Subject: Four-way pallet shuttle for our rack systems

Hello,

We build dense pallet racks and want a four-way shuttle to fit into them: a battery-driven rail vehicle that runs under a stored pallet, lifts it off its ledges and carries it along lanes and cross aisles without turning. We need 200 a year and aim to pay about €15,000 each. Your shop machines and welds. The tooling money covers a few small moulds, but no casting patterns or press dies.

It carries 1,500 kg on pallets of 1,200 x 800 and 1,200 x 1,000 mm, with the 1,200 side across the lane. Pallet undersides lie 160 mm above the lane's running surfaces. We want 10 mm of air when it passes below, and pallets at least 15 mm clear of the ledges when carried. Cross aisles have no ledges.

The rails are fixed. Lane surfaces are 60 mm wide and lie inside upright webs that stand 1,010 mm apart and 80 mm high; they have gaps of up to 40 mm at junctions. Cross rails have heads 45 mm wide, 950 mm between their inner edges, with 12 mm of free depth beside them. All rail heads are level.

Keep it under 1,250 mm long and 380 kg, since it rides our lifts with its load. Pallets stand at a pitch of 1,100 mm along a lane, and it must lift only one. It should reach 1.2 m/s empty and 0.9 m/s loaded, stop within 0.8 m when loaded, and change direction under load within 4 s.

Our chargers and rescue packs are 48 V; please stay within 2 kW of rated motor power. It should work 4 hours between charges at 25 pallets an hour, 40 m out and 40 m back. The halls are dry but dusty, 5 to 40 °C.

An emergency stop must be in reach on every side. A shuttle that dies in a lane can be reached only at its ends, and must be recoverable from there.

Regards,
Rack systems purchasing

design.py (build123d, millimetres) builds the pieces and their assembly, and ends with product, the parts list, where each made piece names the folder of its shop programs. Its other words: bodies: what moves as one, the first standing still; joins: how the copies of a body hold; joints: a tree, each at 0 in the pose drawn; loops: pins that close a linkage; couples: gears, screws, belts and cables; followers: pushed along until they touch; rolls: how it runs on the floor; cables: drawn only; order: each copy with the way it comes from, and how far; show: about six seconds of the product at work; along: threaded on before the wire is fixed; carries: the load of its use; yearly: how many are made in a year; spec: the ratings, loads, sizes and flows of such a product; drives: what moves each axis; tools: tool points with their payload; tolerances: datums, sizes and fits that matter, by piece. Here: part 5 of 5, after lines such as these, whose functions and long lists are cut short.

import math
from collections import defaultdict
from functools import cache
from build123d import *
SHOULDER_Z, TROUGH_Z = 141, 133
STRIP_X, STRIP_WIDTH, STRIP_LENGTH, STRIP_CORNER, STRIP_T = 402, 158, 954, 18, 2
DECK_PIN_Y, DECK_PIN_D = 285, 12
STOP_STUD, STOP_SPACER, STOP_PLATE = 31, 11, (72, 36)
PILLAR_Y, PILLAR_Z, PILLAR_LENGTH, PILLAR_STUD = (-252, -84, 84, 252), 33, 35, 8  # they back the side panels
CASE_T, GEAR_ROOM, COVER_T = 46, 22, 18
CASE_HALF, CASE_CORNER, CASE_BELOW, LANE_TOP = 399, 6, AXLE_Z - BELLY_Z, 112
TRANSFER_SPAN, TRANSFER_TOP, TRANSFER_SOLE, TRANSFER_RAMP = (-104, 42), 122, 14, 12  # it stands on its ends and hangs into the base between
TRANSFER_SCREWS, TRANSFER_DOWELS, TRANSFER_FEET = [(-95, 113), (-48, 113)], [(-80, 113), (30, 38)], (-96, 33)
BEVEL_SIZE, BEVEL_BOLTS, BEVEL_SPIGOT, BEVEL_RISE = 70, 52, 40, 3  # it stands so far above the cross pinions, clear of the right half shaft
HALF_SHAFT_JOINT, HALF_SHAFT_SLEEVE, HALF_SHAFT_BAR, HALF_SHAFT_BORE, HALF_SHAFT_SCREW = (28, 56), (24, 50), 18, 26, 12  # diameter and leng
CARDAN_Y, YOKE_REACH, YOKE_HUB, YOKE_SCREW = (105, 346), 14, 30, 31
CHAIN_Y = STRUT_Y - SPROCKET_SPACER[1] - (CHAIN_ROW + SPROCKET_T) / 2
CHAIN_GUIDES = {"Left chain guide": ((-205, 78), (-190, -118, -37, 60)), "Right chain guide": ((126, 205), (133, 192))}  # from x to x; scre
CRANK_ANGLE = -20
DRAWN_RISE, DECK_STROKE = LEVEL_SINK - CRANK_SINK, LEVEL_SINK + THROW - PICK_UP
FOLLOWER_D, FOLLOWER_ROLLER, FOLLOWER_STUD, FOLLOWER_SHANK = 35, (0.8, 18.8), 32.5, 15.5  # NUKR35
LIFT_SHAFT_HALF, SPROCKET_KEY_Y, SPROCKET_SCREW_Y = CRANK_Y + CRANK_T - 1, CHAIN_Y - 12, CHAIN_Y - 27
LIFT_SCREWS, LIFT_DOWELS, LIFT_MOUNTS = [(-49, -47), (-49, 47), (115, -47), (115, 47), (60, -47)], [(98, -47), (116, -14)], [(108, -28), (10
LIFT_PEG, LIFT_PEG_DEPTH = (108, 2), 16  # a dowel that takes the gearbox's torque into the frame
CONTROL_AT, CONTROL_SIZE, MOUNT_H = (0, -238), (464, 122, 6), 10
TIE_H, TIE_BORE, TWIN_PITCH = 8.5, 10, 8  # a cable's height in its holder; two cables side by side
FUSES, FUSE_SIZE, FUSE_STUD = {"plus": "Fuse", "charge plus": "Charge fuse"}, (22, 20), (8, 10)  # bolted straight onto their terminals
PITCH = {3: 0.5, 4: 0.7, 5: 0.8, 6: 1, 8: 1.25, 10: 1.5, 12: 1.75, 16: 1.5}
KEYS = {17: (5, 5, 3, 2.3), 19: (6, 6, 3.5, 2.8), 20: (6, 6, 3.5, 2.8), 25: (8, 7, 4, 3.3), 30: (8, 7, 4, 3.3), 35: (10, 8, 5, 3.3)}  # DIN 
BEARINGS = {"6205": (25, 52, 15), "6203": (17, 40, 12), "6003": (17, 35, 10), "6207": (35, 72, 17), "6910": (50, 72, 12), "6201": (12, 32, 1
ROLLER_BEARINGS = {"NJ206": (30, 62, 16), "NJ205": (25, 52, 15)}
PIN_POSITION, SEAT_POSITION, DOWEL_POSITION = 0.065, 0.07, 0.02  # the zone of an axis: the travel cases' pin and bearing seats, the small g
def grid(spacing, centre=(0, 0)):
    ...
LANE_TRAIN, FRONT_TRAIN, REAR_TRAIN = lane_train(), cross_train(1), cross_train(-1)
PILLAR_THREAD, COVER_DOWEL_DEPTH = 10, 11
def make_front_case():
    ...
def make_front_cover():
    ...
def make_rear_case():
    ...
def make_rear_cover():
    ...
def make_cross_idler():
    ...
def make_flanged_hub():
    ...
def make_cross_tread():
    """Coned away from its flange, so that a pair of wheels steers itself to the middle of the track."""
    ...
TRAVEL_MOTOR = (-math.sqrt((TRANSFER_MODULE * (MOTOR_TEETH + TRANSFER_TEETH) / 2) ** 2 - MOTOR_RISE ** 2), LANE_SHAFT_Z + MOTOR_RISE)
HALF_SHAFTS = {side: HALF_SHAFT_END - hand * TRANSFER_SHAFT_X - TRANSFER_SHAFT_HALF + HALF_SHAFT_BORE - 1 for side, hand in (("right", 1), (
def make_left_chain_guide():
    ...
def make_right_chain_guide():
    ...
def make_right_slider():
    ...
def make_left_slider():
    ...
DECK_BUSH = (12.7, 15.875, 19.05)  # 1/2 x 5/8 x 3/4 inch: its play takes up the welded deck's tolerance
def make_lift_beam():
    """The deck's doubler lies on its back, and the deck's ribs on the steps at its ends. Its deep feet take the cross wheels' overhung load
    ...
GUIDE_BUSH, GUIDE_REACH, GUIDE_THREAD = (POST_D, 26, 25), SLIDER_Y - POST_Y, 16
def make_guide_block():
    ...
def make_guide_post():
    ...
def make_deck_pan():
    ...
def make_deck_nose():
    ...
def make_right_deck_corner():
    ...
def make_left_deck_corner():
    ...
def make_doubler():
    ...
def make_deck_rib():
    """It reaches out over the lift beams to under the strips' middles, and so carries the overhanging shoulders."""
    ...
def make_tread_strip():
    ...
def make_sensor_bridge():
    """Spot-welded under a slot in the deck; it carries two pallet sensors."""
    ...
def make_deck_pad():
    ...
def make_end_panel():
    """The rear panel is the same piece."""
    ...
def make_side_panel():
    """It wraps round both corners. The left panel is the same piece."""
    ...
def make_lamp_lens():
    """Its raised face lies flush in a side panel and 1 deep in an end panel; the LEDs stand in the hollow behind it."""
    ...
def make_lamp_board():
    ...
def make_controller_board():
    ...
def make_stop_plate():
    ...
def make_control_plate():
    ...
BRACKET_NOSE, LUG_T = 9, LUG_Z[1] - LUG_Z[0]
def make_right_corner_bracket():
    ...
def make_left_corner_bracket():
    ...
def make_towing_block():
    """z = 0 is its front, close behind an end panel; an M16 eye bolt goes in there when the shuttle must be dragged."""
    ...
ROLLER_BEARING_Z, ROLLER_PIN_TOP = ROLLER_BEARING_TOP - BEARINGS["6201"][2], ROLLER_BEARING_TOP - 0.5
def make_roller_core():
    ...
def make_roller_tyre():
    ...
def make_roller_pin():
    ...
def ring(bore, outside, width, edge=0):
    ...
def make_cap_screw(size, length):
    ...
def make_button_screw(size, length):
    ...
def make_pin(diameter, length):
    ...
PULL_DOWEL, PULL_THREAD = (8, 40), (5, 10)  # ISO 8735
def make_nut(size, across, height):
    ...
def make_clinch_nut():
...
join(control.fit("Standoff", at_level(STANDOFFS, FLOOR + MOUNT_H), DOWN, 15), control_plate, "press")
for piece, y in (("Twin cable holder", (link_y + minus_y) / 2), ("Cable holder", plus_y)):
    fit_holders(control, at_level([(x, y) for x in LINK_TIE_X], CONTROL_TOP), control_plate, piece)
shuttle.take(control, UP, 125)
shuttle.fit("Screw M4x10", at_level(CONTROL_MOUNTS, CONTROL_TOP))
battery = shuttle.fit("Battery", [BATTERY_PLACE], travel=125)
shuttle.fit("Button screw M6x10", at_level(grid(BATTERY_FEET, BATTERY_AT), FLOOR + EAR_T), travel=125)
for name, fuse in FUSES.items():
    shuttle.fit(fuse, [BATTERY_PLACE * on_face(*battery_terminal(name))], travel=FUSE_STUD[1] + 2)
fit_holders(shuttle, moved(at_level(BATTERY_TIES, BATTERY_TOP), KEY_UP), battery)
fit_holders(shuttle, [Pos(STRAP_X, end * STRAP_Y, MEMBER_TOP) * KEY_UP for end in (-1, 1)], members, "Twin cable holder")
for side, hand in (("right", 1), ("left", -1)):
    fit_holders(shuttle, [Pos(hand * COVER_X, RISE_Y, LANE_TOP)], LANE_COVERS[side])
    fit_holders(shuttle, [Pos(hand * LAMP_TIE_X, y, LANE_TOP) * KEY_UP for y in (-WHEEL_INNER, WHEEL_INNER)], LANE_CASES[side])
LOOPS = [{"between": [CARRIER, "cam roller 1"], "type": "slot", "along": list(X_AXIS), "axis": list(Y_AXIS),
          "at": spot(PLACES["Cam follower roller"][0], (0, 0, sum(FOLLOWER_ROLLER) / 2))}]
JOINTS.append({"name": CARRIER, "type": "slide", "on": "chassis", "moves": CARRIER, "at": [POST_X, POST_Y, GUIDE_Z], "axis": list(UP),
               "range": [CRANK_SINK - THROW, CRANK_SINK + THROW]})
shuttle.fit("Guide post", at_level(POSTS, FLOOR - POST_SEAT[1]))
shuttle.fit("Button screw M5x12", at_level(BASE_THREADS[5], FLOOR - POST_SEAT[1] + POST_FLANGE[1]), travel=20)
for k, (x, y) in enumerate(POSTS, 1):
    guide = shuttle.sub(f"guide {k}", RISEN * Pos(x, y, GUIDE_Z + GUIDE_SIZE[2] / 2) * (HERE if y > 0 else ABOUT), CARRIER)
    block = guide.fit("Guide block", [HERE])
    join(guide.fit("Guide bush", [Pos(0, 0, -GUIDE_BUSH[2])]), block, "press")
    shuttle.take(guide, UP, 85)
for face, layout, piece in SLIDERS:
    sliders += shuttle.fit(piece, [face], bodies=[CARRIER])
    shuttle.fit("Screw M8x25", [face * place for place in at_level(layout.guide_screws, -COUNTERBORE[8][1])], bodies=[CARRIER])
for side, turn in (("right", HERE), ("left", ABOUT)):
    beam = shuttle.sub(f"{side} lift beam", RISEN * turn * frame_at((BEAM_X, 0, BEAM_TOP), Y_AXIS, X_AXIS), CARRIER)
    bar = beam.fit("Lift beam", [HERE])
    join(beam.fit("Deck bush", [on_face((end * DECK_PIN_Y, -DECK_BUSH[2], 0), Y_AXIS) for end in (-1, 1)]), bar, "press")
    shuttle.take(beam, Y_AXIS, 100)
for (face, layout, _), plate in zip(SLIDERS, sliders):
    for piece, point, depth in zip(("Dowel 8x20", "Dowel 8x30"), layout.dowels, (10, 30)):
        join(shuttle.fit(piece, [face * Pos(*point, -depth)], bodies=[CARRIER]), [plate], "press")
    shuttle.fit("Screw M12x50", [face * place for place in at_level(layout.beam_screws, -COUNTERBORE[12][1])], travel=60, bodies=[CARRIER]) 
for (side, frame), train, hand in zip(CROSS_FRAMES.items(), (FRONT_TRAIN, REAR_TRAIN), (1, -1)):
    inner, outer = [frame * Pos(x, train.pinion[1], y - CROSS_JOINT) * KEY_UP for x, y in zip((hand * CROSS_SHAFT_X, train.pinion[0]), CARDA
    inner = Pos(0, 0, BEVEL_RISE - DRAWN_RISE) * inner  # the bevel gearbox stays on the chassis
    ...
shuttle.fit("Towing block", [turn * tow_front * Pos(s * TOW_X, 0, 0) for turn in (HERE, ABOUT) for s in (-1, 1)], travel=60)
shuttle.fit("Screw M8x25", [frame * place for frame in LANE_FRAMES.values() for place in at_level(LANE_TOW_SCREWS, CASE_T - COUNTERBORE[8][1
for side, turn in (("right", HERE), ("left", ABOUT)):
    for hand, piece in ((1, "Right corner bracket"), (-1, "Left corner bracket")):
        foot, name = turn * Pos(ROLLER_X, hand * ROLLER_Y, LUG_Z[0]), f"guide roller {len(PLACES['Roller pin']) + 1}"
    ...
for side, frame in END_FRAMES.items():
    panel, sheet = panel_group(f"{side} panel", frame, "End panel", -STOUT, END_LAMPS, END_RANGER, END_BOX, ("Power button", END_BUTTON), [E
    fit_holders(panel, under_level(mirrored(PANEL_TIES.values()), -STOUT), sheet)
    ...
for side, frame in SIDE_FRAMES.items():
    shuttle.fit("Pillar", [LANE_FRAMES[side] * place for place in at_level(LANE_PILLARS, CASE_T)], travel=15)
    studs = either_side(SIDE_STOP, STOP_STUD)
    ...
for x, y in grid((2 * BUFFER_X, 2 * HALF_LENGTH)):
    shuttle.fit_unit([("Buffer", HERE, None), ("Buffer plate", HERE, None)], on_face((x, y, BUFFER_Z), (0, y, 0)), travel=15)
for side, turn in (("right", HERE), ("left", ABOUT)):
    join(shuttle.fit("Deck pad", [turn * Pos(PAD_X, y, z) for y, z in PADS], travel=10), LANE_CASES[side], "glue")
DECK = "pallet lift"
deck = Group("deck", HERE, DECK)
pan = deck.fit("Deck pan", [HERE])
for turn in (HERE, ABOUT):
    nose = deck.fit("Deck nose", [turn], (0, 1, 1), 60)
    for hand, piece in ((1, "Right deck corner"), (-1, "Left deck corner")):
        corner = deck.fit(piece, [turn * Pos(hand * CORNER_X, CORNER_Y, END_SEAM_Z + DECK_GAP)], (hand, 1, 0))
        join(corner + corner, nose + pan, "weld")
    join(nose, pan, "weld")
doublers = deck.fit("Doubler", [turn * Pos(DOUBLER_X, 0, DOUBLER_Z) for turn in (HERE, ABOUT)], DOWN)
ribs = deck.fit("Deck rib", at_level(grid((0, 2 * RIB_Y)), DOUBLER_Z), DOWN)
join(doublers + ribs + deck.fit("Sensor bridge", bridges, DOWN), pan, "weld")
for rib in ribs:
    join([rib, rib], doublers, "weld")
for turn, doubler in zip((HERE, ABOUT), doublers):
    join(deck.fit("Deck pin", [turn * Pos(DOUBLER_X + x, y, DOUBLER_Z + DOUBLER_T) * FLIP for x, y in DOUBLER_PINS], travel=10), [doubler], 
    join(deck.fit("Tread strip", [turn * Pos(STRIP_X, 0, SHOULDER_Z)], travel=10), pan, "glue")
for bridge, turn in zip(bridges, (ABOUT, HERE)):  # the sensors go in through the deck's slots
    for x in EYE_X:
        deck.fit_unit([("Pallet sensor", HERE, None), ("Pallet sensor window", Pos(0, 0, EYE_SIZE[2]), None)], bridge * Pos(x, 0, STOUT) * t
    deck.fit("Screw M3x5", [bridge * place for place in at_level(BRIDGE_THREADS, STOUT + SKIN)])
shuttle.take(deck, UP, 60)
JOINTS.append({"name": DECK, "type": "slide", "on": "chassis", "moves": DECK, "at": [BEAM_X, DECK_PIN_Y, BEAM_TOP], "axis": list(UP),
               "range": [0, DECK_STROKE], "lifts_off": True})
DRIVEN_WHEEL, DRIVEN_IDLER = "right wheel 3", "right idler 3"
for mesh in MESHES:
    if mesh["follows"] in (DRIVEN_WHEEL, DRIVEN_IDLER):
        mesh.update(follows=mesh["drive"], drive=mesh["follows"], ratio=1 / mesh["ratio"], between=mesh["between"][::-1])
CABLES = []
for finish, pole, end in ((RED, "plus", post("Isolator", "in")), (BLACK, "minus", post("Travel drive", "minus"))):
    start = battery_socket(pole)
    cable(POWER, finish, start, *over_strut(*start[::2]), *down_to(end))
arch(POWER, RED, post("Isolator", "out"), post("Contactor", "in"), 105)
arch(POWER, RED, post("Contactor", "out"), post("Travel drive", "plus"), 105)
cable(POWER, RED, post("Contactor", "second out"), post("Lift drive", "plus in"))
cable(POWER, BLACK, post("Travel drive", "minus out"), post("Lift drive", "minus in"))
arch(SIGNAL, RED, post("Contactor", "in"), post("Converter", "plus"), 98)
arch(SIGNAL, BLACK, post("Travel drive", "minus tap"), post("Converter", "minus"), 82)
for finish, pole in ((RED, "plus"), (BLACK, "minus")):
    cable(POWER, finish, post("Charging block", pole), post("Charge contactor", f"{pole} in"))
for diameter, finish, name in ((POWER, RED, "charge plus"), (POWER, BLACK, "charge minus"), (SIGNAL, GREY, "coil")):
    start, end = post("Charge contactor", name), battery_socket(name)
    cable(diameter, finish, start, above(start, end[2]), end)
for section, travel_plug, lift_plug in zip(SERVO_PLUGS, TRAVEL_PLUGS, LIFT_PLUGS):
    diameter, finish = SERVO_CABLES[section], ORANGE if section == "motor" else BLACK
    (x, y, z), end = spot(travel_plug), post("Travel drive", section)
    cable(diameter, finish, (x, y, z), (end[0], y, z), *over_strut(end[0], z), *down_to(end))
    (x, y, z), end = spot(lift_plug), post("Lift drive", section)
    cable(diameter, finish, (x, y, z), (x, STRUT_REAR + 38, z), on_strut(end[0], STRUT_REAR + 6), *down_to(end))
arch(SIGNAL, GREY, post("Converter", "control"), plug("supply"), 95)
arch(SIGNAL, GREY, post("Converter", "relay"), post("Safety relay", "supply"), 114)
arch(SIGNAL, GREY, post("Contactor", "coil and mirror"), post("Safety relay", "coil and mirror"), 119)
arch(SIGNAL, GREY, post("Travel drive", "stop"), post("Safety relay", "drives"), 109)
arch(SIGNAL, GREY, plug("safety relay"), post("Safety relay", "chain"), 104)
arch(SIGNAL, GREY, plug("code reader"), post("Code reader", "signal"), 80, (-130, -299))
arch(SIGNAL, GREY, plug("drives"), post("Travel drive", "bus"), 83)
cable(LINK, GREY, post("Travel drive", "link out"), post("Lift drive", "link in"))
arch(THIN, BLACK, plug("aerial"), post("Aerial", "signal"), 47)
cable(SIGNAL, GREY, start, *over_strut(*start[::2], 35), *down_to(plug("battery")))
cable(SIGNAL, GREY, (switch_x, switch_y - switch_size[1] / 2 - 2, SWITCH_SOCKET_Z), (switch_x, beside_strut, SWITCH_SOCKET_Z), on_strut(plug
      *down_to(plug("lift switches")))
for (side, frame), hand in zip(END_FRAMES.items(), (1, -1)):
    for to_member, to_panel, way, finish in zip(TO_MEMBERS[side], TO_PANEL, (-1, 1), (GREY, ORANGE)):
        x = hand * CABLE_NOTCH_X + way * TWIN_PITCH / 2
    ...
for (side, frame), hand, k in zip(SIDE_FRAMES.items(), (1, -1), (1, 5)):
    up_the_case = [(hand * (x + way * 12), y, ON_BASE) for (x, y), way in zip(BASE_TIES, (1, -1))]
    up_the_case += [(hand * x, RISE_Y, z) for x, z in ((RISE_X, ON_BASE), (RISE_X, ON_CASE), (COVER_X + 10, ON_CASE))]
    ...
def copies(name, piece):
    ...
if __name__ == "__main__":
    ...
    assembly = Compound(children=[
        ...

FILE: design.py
        *copies("Cam follower stud", make_follower_stud()),  # Cam follower stud
        *copies("Cam follower roller", make_follower_roller()),  # Cam follower roller
        *copies("Screw M8x35", make_cap_screw(8, 35)),  # Screw M8x35
        *copies("Chain", make_chain()),  # Chain

        *copies("Left chain guide", make_left_chain_guide()),  # Left chain guide
        *copies("Right chain guide", make_right_chain_guide()),  # Right chain guide
        *copies("Washer M6", ring(6.4, 12, 1.6)),  # Washer M6
        *copies("Rubber mount", make_rubber_mount()),  # Rubber mount
        *copies("Control plate", make_control_plate()),  # Control plate
        *copies("Standoff", make_standoff()),  # Standoff
        *copies("Controller board", make_controller_board()),  # Controller board
        *copies("Screw M3x6", make_cap_screw(3, 6)),  # Screw M3x6
        *copies("Travel drive", make_unit("Travel drive")),  # Travel drive
        *copies("Screw M4x10", make_cap_screw(4, 10)),  # Screw M4x10
        *copies("Lift drive", make_unit("Lift drive")),  # Lift drive
        *copies("Isolator", make_unit("Isolator")),  # Isolator
        *copies("Contactor", make_unit("Contactor")),  # Contactor
        *copies("Converter", make_unit("Converter")),  # Converter
        *copies("Safety relay", make_unit("Safety relay")),  # Safety relay
        *copies("Code reader", make_unit("Code reader")),  # Code reader
        *copies("Charging block", make_unit("Charging block")),  # Charging block
        *copies("Charge contactor", make_unit("Charge contactor")),  # Charge contactor
        *copies("Aerial", make_unit("Aerial")),  # Aerial
        *copies("Lift switches", make_unit("Lift switches")),  # Lift switches
        *copies("Battery", make_battery()),  # Battery
        *copies("Fuse", make_terminal_fuse()),  # Fuse
        *copies("Charge fuse", make_terminal_fuse()),  # Charge fuse
        *copies("Button screw M6x10", make_button_screw(6, 10)),  # Button screw M6x10
        *copies("Cable holder", make_cable_holder()),  # Cable holder
        *copies("Twin cable holder", make_cable_holder(TWIN_PITCH)),  # Twin cable holder
        *copies("Cable anchor", make_cable_anchor()),  # Cable anchor
        *copies("Guide post", make_guide_post()),  # Guide post
        *copies("Button screw M5x12", make_button_screw(5, 12)),  # Button screw M5x12
        *copies("Guide block", make_guide_block()),  # Guide block
        *copies("Guide bush", make_bush(*GUIDE_BUSH)),  # Guide bush
        *copies("Right slider", make_right_slider()),  # Right slider
        *copies("Screw M8x25", make_cap_screw(8, 25)),  # Screw M8x25
        *copies("Left slider", make_left_slider()),  # Left slider
        *copies("Lift beam", make_lift_beam()),  # Lift beam
        *copies("Deck bush", make_bush(*DECK_BUSH)),  # Deck bush
        *copies("Dowel 8x30", make_pin(8, 30)),  # Dowel 8x30
        *copies("Screw M12x50", make_cap_screw(12, 50)),  # Screw M12x50
        *copies("Universal yoke", make_yoke()),  # Universal yoke
        *copies("Universal spider", make_spider()),  # Universal spider
        *copies("Universal sleeve", make_sleeve_yoke()),  # Universal sleeve
        *copies("Universal bar", make_bar_yoke()),  # Universal bar
        *copies("Front cover", make_front_cover()),  # Front cover
        *copies("Front case", make_front_case()),  # Front case
        *copies("Cross idler", make_cross_idler()),  # Cross idler
        *copies("Flanged hub", make_flanged_hub()),  # Flanged hub
        *copies("Cross tread", make_cross_tread()),  # Cross tread
        *copies("Rear cover", make_rear_cover()),  # Rear cover
        *copies("Rear case", make_rear_case()),  # Rear case
        *copies("Towing block", make_towing_block()),  # Towing block
        *copies("Roller pin", make_roller_pin()),  # Roller pin
        *copies("Right corner bracket", make_right_corner_bracket()),  # Right corner bracket
        *copies("Roller spacer", ring(12.1, 16, ROLLER_BEARING_Z - LUG_T)),  # Roller spacer
        *copies("Bearing 6201 inner ring", make_inner_ring("6201")),  # Bearing 6201 inner ring
        *copies("Bearing 6201 outer ring", make_outer_ring("6201")),  # Bearing 6201 outer ring
        *copies("Roller washer", ring(6.4, 18, 1.6)),  # Roller washer
        *copies("Roller core", make_roller_core()),  # Roller core
        *copies("Roller tyre", make_roller_tyre()),  # Roller tyre
        *copies("Left corner bracket", make_left_corner_bracket()),  # Left corner bracket
        *copies("End panel", make_end_panel()),  # End panel
        *copies("Weld stud M3x8", make_weld_stud(8)),  # Weld stud M3x8
        *copies("Lamp lens", make_lamp_lens()),  # Lamp lens
        *copies("Lamp board", make_lamp_board()),  # Lamp board
        *copies("Range sensor", make_ranger()),  # Range sensor
        *copies("Range sensor lens", make_ranger_lens()),  # Range sensor lens
        *copies("Service socket", make_service_socket()),  # Service socket
        *copies("Distribution box", make_distribution_box()),  # Distribution box
        *copies("Nut M3", make_nut(3, 5.5, 2.4)),  # Nut M3
        *copies("Power button", make_push_button()),  # Power button
        *copies("Power button ring", ring(*RESET_RING, 1)),  # Power button ring
        *copies("Power button nut", make_nut(19, 22, 3)),  # Power button nut
        *copies("Reset button", make_push_button()),  # Reset button
        *copies("Reset button ring", ring(*RESET_RING, 1)),  # Reset button ring
        *copies("Reset button nut", make_nut(19, 22, 3)),  # Reset button nut
        *copies("Stop button", make_stop_button()),  # Stop button
        *copies("Stop button nut", make_nut(16, 20, 3)),  # Stop button nut
        *copies("Stop button contacts", make_stop_contacts()),  # Stop button contacts
        *copies("Clinch nut", make_clinch_nut()),  # Clinch nut
        *copies("Button screw M5x16", make_button_screw(5, 16)),  # Button screw M5x16
        *copies("Pillar", make_pillar()),  # Pillar
        *copies("Side panel", make_side_panel()),  # Side panel
        *copies("Weld stud M3x20", make_weld_stud(20)),  # Weld stud M3x20
        *copies("Stop spacer", ring(4.6, 8, STOP_SPACER)),  # Stop spacer
        *copies("Stop plate", make_stop_plate()),  # Stop plate
        *copies("Buffer", make_buffer()),  # Buffer
        *copies("Buffer plate", make_buffer_plate()),  # Buffer plate
        *copies("Deck pad", make_deck_pad()),  # Deck pad
        *copies("Deck pan", make_deck_pan()),  # Deck pan
        *copies("Deck nose", make_deck_nose()),  # Deck nose
        *copies("Right deck corner", make_right_deck_corner()),  # Right deck corner
        *copies("Left deck corner", make_left_deck_corner()),  # Left deck corner
        *copies("Doubler", make_doubler()),  # Doubler
        *copies("Deck rib", make_deck_rib()),  # Deck rib
        *copies("Sensor bridge", make_sensor_bridge()),  # Sensor bridge
        *copies("Deck pin", make_pin(DECK_PIN_D, 50)),  # Deck pin
        *copies("Tread strip", make_tread_strip()),  # Tread strip
        *copies("Pallet sensor", make_pallet_sensor()),  # Pallet sensor
        *copies("Pallet sensor window", make_pallet_sensor_window()),  # Pallet sensor window
        *copies("Screw M3x5", make_cap_screw(3, 5)),  # Screw M3x5
    ])


# ================================================================ Product
TEAL, FRAME_PAINT = "#7fbdb7 paint", "dark grey paint"
ALUMINIUM, GEAR_STEEL, SHAFT_STEEL, PLATE_STEEL = "aluminium 6061-T6", "case-hardening steel 16MnCr5", "alloy steel 42CrMo4", "structural steel S355"
MADE = {  # (material, finish): pieces
    (PLATE_STEEL, FRAME_PAINT): ["Base plate", "Cross member", "Side plate"],
    (ALUMINIUM, "aluminium"): ["Lane case", "Lane cover", "Front case", "Front cover", "Rear case", "Rear cover", "Transfer case", "Transfer cover", "Lift case", "Lift cover",
                               "Guide block", "Chain strut"],
    (GEAR_STEEL, "steel"): ["Wheel gear", "Idler", "Cross idler", "Pinion", "Motor gear", "Transfer gear", "Lift wheel", "Lift pinion"],
    (SHAFT_STEEL, "steel"): ["Axle", "Transfer shaft", "Lift shaft"],
    (SHAFT_STEEL, "blackened steel"): ["Crank", "Right slider", "Left slider"],
    ("steel C45", "blackened steel"): ["Wheel hub", "Flanged hub", "Bearing block"],
    ("steel C45", "steel"): ["Guide post"],
    ("steel C45", "zinc steel"): ["Roller pin", "Roller core"],
    (PLATE_STEEL, "zinc steel"): ["Lift beam", "Towing block"],
    ("mild steel S235", "zinc steel"): ["Angle foot"],
    ("TPU", "#80560f plastic"): ["Tread", "Cross tread"],
    ("TPU", "#35328c plastic"): ["Roller tyre"],
    (ALUMINIUM, "#bcbcbc paint"): ["Hub cap"],
    (ALUMINIUM, TEAL): ["Right corner bracket", "Left corner bracket"],
    ("steel DC01", TEAL): ["Deck pan", "Deck nose", "Side panel"],
    ("mild steel S235", TEAL): ["End panel", "Right deck corner", "Left deck corner", "Sensor bridge"],
    (PLATE_STEEL, TEAL): ["Doubler", "Deck rib"],
    ("aluminium 5052-H32", "aluminium"): ["Tread strip", "Control plate"],
    ("mild steel S235", FRAME_PAINT): ["Stop plate"],
    ("rubber NBR", "black rubber"): ["Deck pad"],
    ("PC", "#00efd8 plastic"): ["Lamp lens"],
    ("FR4", "green plastic"): ["Lamp board", "Controller board"],
    ("acetal (POM)", "black plastic"): list(CHAIN_GUIDES),
}
STANDARDS = {"Screw": "ISO4762", "Button screw": "ISO7380", "Set screw": "ISO4026", "Dowel": "ISO2338", "Nut": "ISO4032", "Washer": "ISO7089"}
BEARING_GRAMS = {"NJ206": 200, "NJ205": 135, "6207": 290, "6910": 130}


def bought(name, material, finish, grams, *threads):
    return {"bought": name, "material": material, "finish": finish, "grams": grams} | ({"threads": list(threads)} if threads else {})


def thread(male, size, start, end, pitch=None):
    return {"male": male, "d": size, "pitch": pitch or PITCH[size], "from": list(start), "to": list(end)}


def holes(size, points, z, depth):
    return [thread(False, size, (x, y, z), (x, y, z + depth)) for x, y in points]


def servo_pieces(name, title, grams):
    parts = {"stator": ("aluminium", "black paint"), "brake": ("steel", "black paint"), "encoder": ("PBT-GF30", "black plastic"), "rotor": ("steel", "steel")}
    return {f"{name} motor {part}": bought(title, *looks, weight) for (part, looks), weight in zip(parts.items(), grams)}


def reducer_pieces(name, title, reducer, grams):
    threads = holes(6, SERVO_SCREWS, -reducer.length, UNIT_THREAD) + holes(reducer.screw[0], reducer.screws, 0, -reducer.screw[1])
    return {f"{name} reducer housing": bought(title, "steel", "grey paint", grams[0], *threads), f"{name} reducer sun": bought(title, "steel", "steel", grams[1]),
            f"{name} reducer carrier": bought(title, "steel", "steel", grams[2])}


PIECES = {piece: {"folder": piece.lower().replace(" ", "_"), "material": material, "finish": finish} for (material, finish), pieces in MADE.items() for piece in pieces}
for piece in PLACES:
    kind, _, size = piece.rpartition(" ")
    if kind in STANDARDS:
        PIECES[piece] = {"bought": f"{STANDARDS[kind]} {size}"}
    elif kind == "Key":
        PIECES[piece] = bought(f"parallel key DIN6885 A {size.replace('x', ' x ')}, steel C45", "steel C45", "bright steel", round(0.0073 * math.prod(map(int, size.split("x"))), 1))
    elif kind == "Weld stud":
        length = int(size[3:])
        PIECES[piece] = bought(f"weld stud M3 x {length}, ISO 13918 PT, steel 4.8, copper plated", "mild steel S235", "copper plated steel", round(0.052 * length, 2),
                               thread(True, 3, (0, 0, 2), (0, 0, length)))
for number, sizes in (BEARINGS | ROLLER_BEARINGS).items():
    for part, share in (("inner", 0.3), ("outer", 0.7)):
        title = ("deep groove ball bearing {}-2RS" if number in BEARINGS else "cylindrical roller bearing {} E C3").format(number) + ", {} x {} x {}".format(*sizes)
        PIECES[f"Bearing {number} {part} ring"] = (bought(title, "bearing steel 100Cr6", "bright steel", round(share * BEARING_GRAMS[number])) if number in BEARING_GRAMS
                                                  else {"bought": f"BEARING {number}"})

NEEDLES, UNIVERSAL = "sealed needle roller bearing HK2016-2RS, 20 x 26 x 16", "telescopic universal shaft DIN 808, 32 mm, needle bearings, bores 17 with keyway"
BEVEL, FOLLOWER = "spiral bevel gearbox 1:1, size 70, through shaft 17", "cam follower NUKR35, stud M16 x 1.5"
BUFFER, STOP = "rubber buffer 40 x 24, stud M8 x 10", "emergency stop button 16 mm, 40 mm metal head, twist release, 2 NC, 24 V 2 A"
RANGER, EYE = "laser range sensor 24 V 1 W, 0.05 to 4 m, switching output", "photoelectric sensor with background suppression, 24 V 0.5 W"
for button, action in (("Reset button", "momentary"), ("Power button", "momentary, 2 NO")):
    title = f"panel push button 19 mm, short body, {action}, 2 A, green ring lit 24 V"
    PIECES |= {button: bought(title, "stainless steel 304", "stainless steel", 20, thread(True, 19, (0, 0, 0), (0, 0, -RESET_BARREL), 1)),
               f"{button} ring": bought(title, "PC", "#6fdc96 plastic", 0.1), f"{button} nut": bought(title, "brass", "nickel", 4, thread(False, 19, (0, 0, 0), (0, 0, 3), 1))}
for fuse, amps in (("Fuse", 80), ("Charge fuse", 50)):
    PIECES[fuse] = bought(f"battery terminal fuse 80 V {amps} A, covered, stud M8", "PA6-GF30", "black plastic", 40, thread(True, FUSE_STUD[0], (0, 0, 0), (0, 0, -FUSE_STUD[1])))
for side, length in HALF_SHAFTS.items():
    PIECES[f"{side.capitalize()} half shaft"] = bought(f"telescopic universal shaft DIN 808, 28 mm, {length:.0f} long, sealed needle bearings, bores 17 with keyway", "steel", "steel", round(280 + 1.9 * length),
                                                      *[thread(False, 5, (0, HALF_SHAFT_JOINT[0] / 2, z), (0, 17 / 2, z)) for z in half_shaft_screws(side)])
PIECES |= servo_pieces("Travel", "servo motor 48 V 1200 W, 3.8 N m at 3000 rpm, 80 flange, with 24 V spring brake of 4 N m and absolute encoder", (2500, 700, 200, 900))
PIECES |= servo_pieces("Lift", "servo motor 48 V 750 W, 2.4 N m at 3000 rpm, 80 flange, with 24 V spring brake of 4 N m and absolute encoder", (1900, 700, 200, 700))
PIECES |= reducer_pieces("Travel", "planetary reducer 10:1, size 80, 50 N m, 80 peak", TRAVEL_GEARHEAD, (1500, 150, 550))
PIECES |= reducer_pieces("Lift", "planetary reducer 80:1, three stages, size 90, hollow output 25, 160 N m, 288 peak", LIFT_GEARHEAD, (4100, 150, 820))
PIECES |= {
    "Bevel gearbox housing": bought(BEVEL, "aluminium", "blue paint", 1100, *holes(6, grid((BEVEL_BOLTS, BEVEL_BOLTS)), 0, UNIT_THREAD)),
    "Bevel gearbox input": bought(BEVEL, "steel", "steel", 250, *holes(6, [(0, 0)], BEVEL_END, UNIT_THREAD)),
    "Bevel gearbox output": bought(BEVEL, "steel", "steel", 470),
    "Universal yoke": bought(UNIVERSAL, "steel", "steel", 150, thread(False, 5, (YOKE_D / 2, 0, -YOKE_SCREW), (17 / 2 + KEYS[17][3], 0, -YOKE_SCREW))),
    "Universal spider": bought(UNIVERSAL, "hardened steel", "steel", 38),
    "Universal sleeve": bought(UNIVERSAL, "steel", "steel", 620),
    "Universal bar": bought(UNIVERSAL, "steel", "steel", 330),
    "Sprocket": bought("duplex sprocket 10B-2, 18 teeth, 50 long, bore 35, two keyways 10", "steel C45", "steel", 1100,
                       thread(False, 8, (SPROCKET_HUB[0] / 2, 0, CHAIN_Y - SPROCKET_SCREW_Y), (35 / 2 + KEYS[35][3], 0, CHAIN_Y - SPROCKET_SCREW_Y))),
    "Chain": bought("roller chain 10B-2, duplex, two lengths of 35 pitches, with anchors and two turnbuckles M10 with lock nuts", "steel", "grey steel", 2450),
    "Cam follower stud": bought(FOLLOWER, "bearing steel 100Cr6", "steel", 100, thread(True, 16, (0, 0, -FOLLOWER_SHANK), (0, 0, -FOLLOWER_STUD))),
    "Cam follower roller": bought(FOLLOWER, "bearing steel 100Cr6", "bright steel", 70),
    "Needle bearing cup": bought(NEEDLES, "case-hardened sheet steel", "bright steel", 10.5),
    "Needle bearing needles": bought(NEEDLES, "bearing steel 100Cr6 needles in a steel cage", "bright steel", 8.5),
    "Idler pin": bought("hardened dowel pin 20 h6 x 50, steel, ISO 8734", "hardened steel", "bright steel", 122),
    "Deck pin": bought("hardened dowel pin 12 m6 x 50, steel, ISO 8734", "hardened steel", "bright steel", 44),
    "Pull dowel": bought("pull-out dowel pin 8 m6 x 40, thread M5, ISO 8735", "hardened steel", "bright steel", 14, *holes(PULL_THREAD[0], [(0, 0)], PULL_DOWEL[1], -PULL_THREAD[1])),
    "Circlip": bought("shaft circlip DIN 471 35 x 1.5, groove 33 x 1.6", "spring steel", "blackened spring steel", 4),
    "Sprocket spacer": bought("spacer ring 35 x 45 x 10, steel", "steel", "bright steel", 49),
    "Crank spacer": bought("spacer ring 35 x 45 x 5, steel", "steel", "bright steel", 24.5),
    "Bearing shim": bought("shim ring 56 x 72 x 1, steel, DIN 988", "steel", "bright steel", 12.6),
    "Thrust washer": bought("thrust washer AS2035, 20 x 35 x 1", "hardened steel", "bright steel", 5),
    "Axle seal": bought("rotary shaft seal 42 x 55 x 7, type A, nbr", "rubber", "black rubber", 15),
    "Pinion seal": bought("rotary shaft seal 17 x 30 x 5, type A, nbr", "rubber", "black rubber", 5),
    "Gear end washer": bought("shaft end washer 6.6 x 26 x 2", "steel", "zinc steel", 8),
    "Wheel end washer": bought("shaft end washer 10.5 x 40 x 4", "steel", "zinc steel", 37),
    "Roller washer": bought("large washer M6, 6.4 x 18 x 1.6, ISO 7093", "steel", "zinc steel", 2.8),
    "Roller spacer": bought("spacer ring 12 x 16 x 5, steel", "steel", "bright steel", 3.4),
    "Stop spacer": bought("round spacer 11 long, bore 4.6, outside 8, aluminium", "aluminium", "aluminium", 1),
    "Guide bush": bought("sintered bronze bush 20 x 26 x 25", "sintered bronze SINT-A50, oil-soaked", "bronze", 36),
    "Deck bush": bought("sintered bronze bush 12.7 x 15.875 x 19.05", "sintered bronze SINT-A50, oil-soaked", "bronze", 9),
    "Clinch nut": {"bought": "CLINCH M5"},
    "Standoff": {"bought": "STANDOFF M3x14"},
    "Pillar": bought("male-female hexagon standoff M5 x 35 + 8, 8 across flats, steel", "steel", "zinc steel", 15, thread(True, 5, (0, 0, 0), (0, 0, -PILLAR_STUD)),
                     *holes(5, [(0, 0)], PILLAR_LENGTH, -PILLAR_THREAD)),
    "Grease nipple": bought("grease nipple M6, DIN 71412 A, straight", "zinc steel", "zinc steel", 3.1, thread(True, 6, (0, 0, -GREASE_NIPPLE_DEEP), (0, 0, 0))),
    "Cable holder": bought("self-adhesive cable tie base 12.7 x 12.7 with tie 2.5 x 100, nylon", "PA6", "black plastic", 0.7),
    "Twin cable holder": bought("self-adhesive cable tie base 12.7 x 12.7 with tie 2.5 x 140, nylon", "PA6", "black plastic", 0.8),
    "Cable anchor": bought("screw-down cable tie base for M3, with tie 2.5 x 100, nylon", "PA6", "black plastic", 0.9),
    "Rubber mount": bought("anti-vibration mount 15 x 10 M4, stud 5 mm and tapped hole", "steel", "black rubber", 6, thread(True, 4, (0, 0, 0), (0, 0, -5)), *holes(4, [(0, 0)], MOUNT_H, -6)),
    "Buffer": bought(BUFFER, "rubber", "#3c3c3c rubber", 32),
    "Buffer plate": bought(BUFFER, "steel", "#3c3c3c paint", 24, thread(True, 8, (0, 0, 0), (0, 0, -10))),
    "Battery": bought("LiFePO4 battery pack 48 V 32 Ah, 100 A peak, with management system, protection, thermistors, main switch for a remote button, charge port and two fused service ports",
                      "steel case", "dark blue paint", 15000, *[thread(False, FUSE_STUD[0], battery_terminal(name)[0], battery_terminal(name, -UNIT_THREAD)[0]) for name in FUSES]),
    "Travel drive": bought("servo drive 48 V, 35 A, 90 A peak, CAN, with brake output, quick stop input and safe torque off", "aluminium", "black paint", 650),
    "Lift drive": bought("servo drive 48 V, 25 A, 60 A peak, CAN, with brake output, quick stop input and safe torque off", "aluminium", "black paint", 650),
    "Isolator": bought("battery isolator switch 60 V 100 A", "PA6-GF30", "red plastic", 150),
    "Contactor": bought("DC contactor 60 V 100 A, coil 24 V 3 W, with mirror contact and precharge resistor", "PA6-GF30", "black plastic", 240),
    "Charge contactor": bought("DC contactor 60 V 50 A, two poles, coil 48 V 2 W", "PA6-GF30", "black plastic", 110),
    "Converter": bought("DC converter 48 V to 24 V, 120 W, with input fuse", "aluminium", "aluminium", 160),
    "Safety relay": bought("safety relay 24 V, two channels, manual reset, feedback loop, contacts that open at once and after 1.5 s", "PA6", "yellow plastic", 200),
    "Code reader": bought("position code reader 24 V 3 W, CAN", "aluminium", "blue paint", 170),
    "Charging block": bought("charging collector 60 V 40 A, two sprung contacts", "PA6-GF30", "black plastic", 240),
    "Aerial": bought("panel aerial 2.4 GHz", "ABS", "black plastic", 35),
    "Lift switches": bought("bank of three inductive switches, 4 mm range, 24 V 0.6 W", "aluminium", "orange paint", 180),
    "Distribution box": bought("sensor distribution box 24 V 4 A, eight keyed sockets with their plugs", "PBT-GF30", "black plastic", 130),
    "Service socket": bought("panel socket 60 V 30 A with four signal pins, shrouded, keyed", "PA6-GF30", "black plastic", 45),
    "Range sensor": bought(RANGER, "ABS", "#5a5a5a plastic", 35),
    "Range sensor lens": bought(RANGER, "PC", "#1c1c1c plastic", 0.5),
    "Pallet sensor": bought(EYE, "ABS", "#444444 plastic", 8),
    "Pallet sensor window": bought(EYE, "PC", "#b03040 plastic", 0.2),
    "Stop button": bought(STOP, "aluminium", "#c4c4c4 paint", 45, thread(True, 16, (0, 0, 0), (0, 0, -6), 1)),
    "Stop button nut": bought(STOP, "brass", "nickel", 4, thread(False, 16, (0, 0, 0), (0, 0, 3), 1)),
    "Stop button contacts": bought(STOP, "PA6", "black plastic", 9),
}


def matched_halves(kind, face, pins, position, seats=(), floor=0):
    """Datum A is the joint face, B and C are the holes of the outermost pins; in the case the bores begin at the floor."""
    bores = [(point, position) for point in pins] + [(point, SEAT_POSITION) for point in seats]
    return {f"{kind} {half}": {"general": "ISO 2768-mK", "datums": [numbers(point) for point in ((*face, 0), (*pins[0], z), (*pins[-1], z))],
                               "features": [{"at": numbers((*point, z)), "size": "H7", "position": zone} for point, zone in bores]}
            for half, z in (("case", floor + 5), ("cover", -5))}


# Each half has these bores cut in one set-up from its joint face, and is gauged at 20 C, so that any case goes onto any cover.
TOLERANCES = matched_halves("Transfer", (TRAVEL_MOTOR[0], TRANSFER_TOP - 15), TRANSFER_DOWELS, DOWEL_POSITION)
TOLERANCES |= matched_halves("Lift", (LIFT_PEG[0], LIFT_DOWELS[0][1] + 15), LIFT_DOWELS, DOWEL_POSITION)
for kind, train in (("Lane", LANE_TRAIN), ("Front", FRONT_TRAIN), ("Rear", REAR_TRAIN)):
    TOLERANCES |= matched_halves(kind, (0, 1.5 - CASE_BELOW), train.idlers, PIN_POSITION, [train.pinion, *train.axles], GEAR_ROOM)

PAYLOAD, RETRACT = 1500, 9  # kg; the turn of the cranks at which the cross wheels' flanges are clear and the deck is still down
LANE_WHEELS = [name for name in TREADS if name.startswith(tuple(LANE_FRAMES))]
product = {
    "name": "Four-way pallet shuttle",
    "yearly": 200,
    "pieces": PIECES,
    "tolerances": TOLERANCES,
    "bodies": dict(BODIES),
    # Every screw, set screw and follower stud goes in with threadlocker, and the joint faces of all gear cases get liquid sealant.
    "joins": JOINS,
    "joints": JOINTS,
    "loops": LOOPS,

    "couples": MESHES,
    "followers": [{"joint": DECK, "between": ["Doubler-1", "Lift beam-1"], "toward": -1}],
    "rolls": {"along": list(Y_AXIS), "wheels": [[name, TREADS[name]] for name in LANE_WHEELS], "driven_by": DRIVEN_WHEEL},
    "drives": [  # travel: 3.8 N m through 11.8:1 to all wheels; lift: 2.4 N m through 260:1
        {"joint": DRIVEN_WHEEL, "by": ["Travel motor stator-1", "Travel motor rotor-1"], "rated": 40, "peak": 80, "speed": 1480, "brake": True},
        {"joint": "lift", "by": ["Lift motor stator-1", "Lift motor rotor-1"], "rated": 500, "peak": 900, "speed": 60, "brake": True},
    ],
    "tools": [{"on": "Deck pan-1", "at": [0, 0, SHOULDER_Z + STRIP_T], "payload_kg": PAYLOAD}],
    "carries": [{"on": ["Tread strip-1", "Tread strip-2"], "newtons": round(9.81 * PAYLOAD)}],
    # 48 V, 32 Ah, 100 A peak: battery > 80 A fuse on its terminal > isolator > contactor with precharge > travel drive (35 A, 90 A peak) and lift drive
    #   (25 A, 60 A peak), in 10 mm2; the two never peak together. The minus returns through the drives' minus posts.
    # On and off: the first contacts of both ends' power buttons lie in parallel on the battery's main switch input, through the end trunks, the controller's
    #   tracks and the battery's bus cable. A press switches it on, and one of 3 s makes the whole shuttle dead; the isolator is for work under the deck.
    # Charging, 40 A in 10 mm2: the collector's plus > one pole of the charge contactor > 50 A fuse > the battery's charge plus, and back from its charge minus >
    #   the other pole > the collector's minus. The battery closes that contactor only at a charger, so the contacts are dead on the way.
    # Rescue, 30 A: each end's service socket > a fused service port of the battery. An outside pack feeds the 48 V and so the converter; its pendant has the bus
    #   and a reset line of its own. Once the relay is reset the brakes have their supply, and the pendant lowers the pallet and drives a dead shuttle out.
    # 24 V, 5 A: converter, from the battery's side of the contactor > controller board and safety relay.
    # Each motor: 4 x 4 mm2 from its drive; its brake (24 V, 0.5 A) from that drive's brake output; its encoder to that drive's encoder input.
    # CAN, 24 V for logic and the drives' enable: controller > travel drive > link > lift drive; controller > battery; controller > code reader.
    # One trunk from the controller to each face's box, and one lead from there to each lamp board (24 V, 40 mA, lamp driver), range sensor and
    #   pallet sensor (24 V, input), push button and stop button. The lift switches have a cable of their own to three inputs.
    # Stop circuit, category 1: both channels of the four stop buttons run in series through the trunks and the controller's tracks to the safety relay.
    #   Its instant contact opens the drives' quick stop inputs, and they brake at peak torque into the battery (0.6 m from the loaded 1 m/s). After 1.5 s
    #   its delayed contacts open both channels of safe torque off, the brakes' only 24 V supply and the contactor's coil, whatever the controller does.
    #   These reach the travel drive in the relay's own cable, and the lift drive through the link.
    # Reset: the side faces' buttons, the second contacts of the power buttons (the ends are what can be reached in a lane) and the pendant lie in parallel on the
    #   relay's reset input. It resets as a button is let go, and only while the contactor's mirror contact is closed. There is no fan.
    "cables": CABLES,
    "order": shuttle.steps,
    "show": [
        {"move": {"lift": RETRACT}, "seconds": 0.4},
        {"move": {DRIVEN_WHEEL: -360, "lift": RETRACT}, "seconds": 1.2},
        {"move": {"lift": 90 - CRANK_ANGLE}, "seconds": 1.7},
        {"move": {DRIVEN_WHEEL: 0, "lift": 90 - CRANK_ANGLE}, "seconds": 1.2},
        {"move": {"lift": 0}, "seconds": 1.9},
    ],
    "spec": {"grams": 330000, "size": [1002, 1108, 144], "volts": 48, "watts": 2000,
             "work": [{"drive": "lift", "by": "motor", "out": DECK, "travel": DECK_STROKE, "newtons": round(9.81 * PAYLOAD), "rated": 500000}]},
}
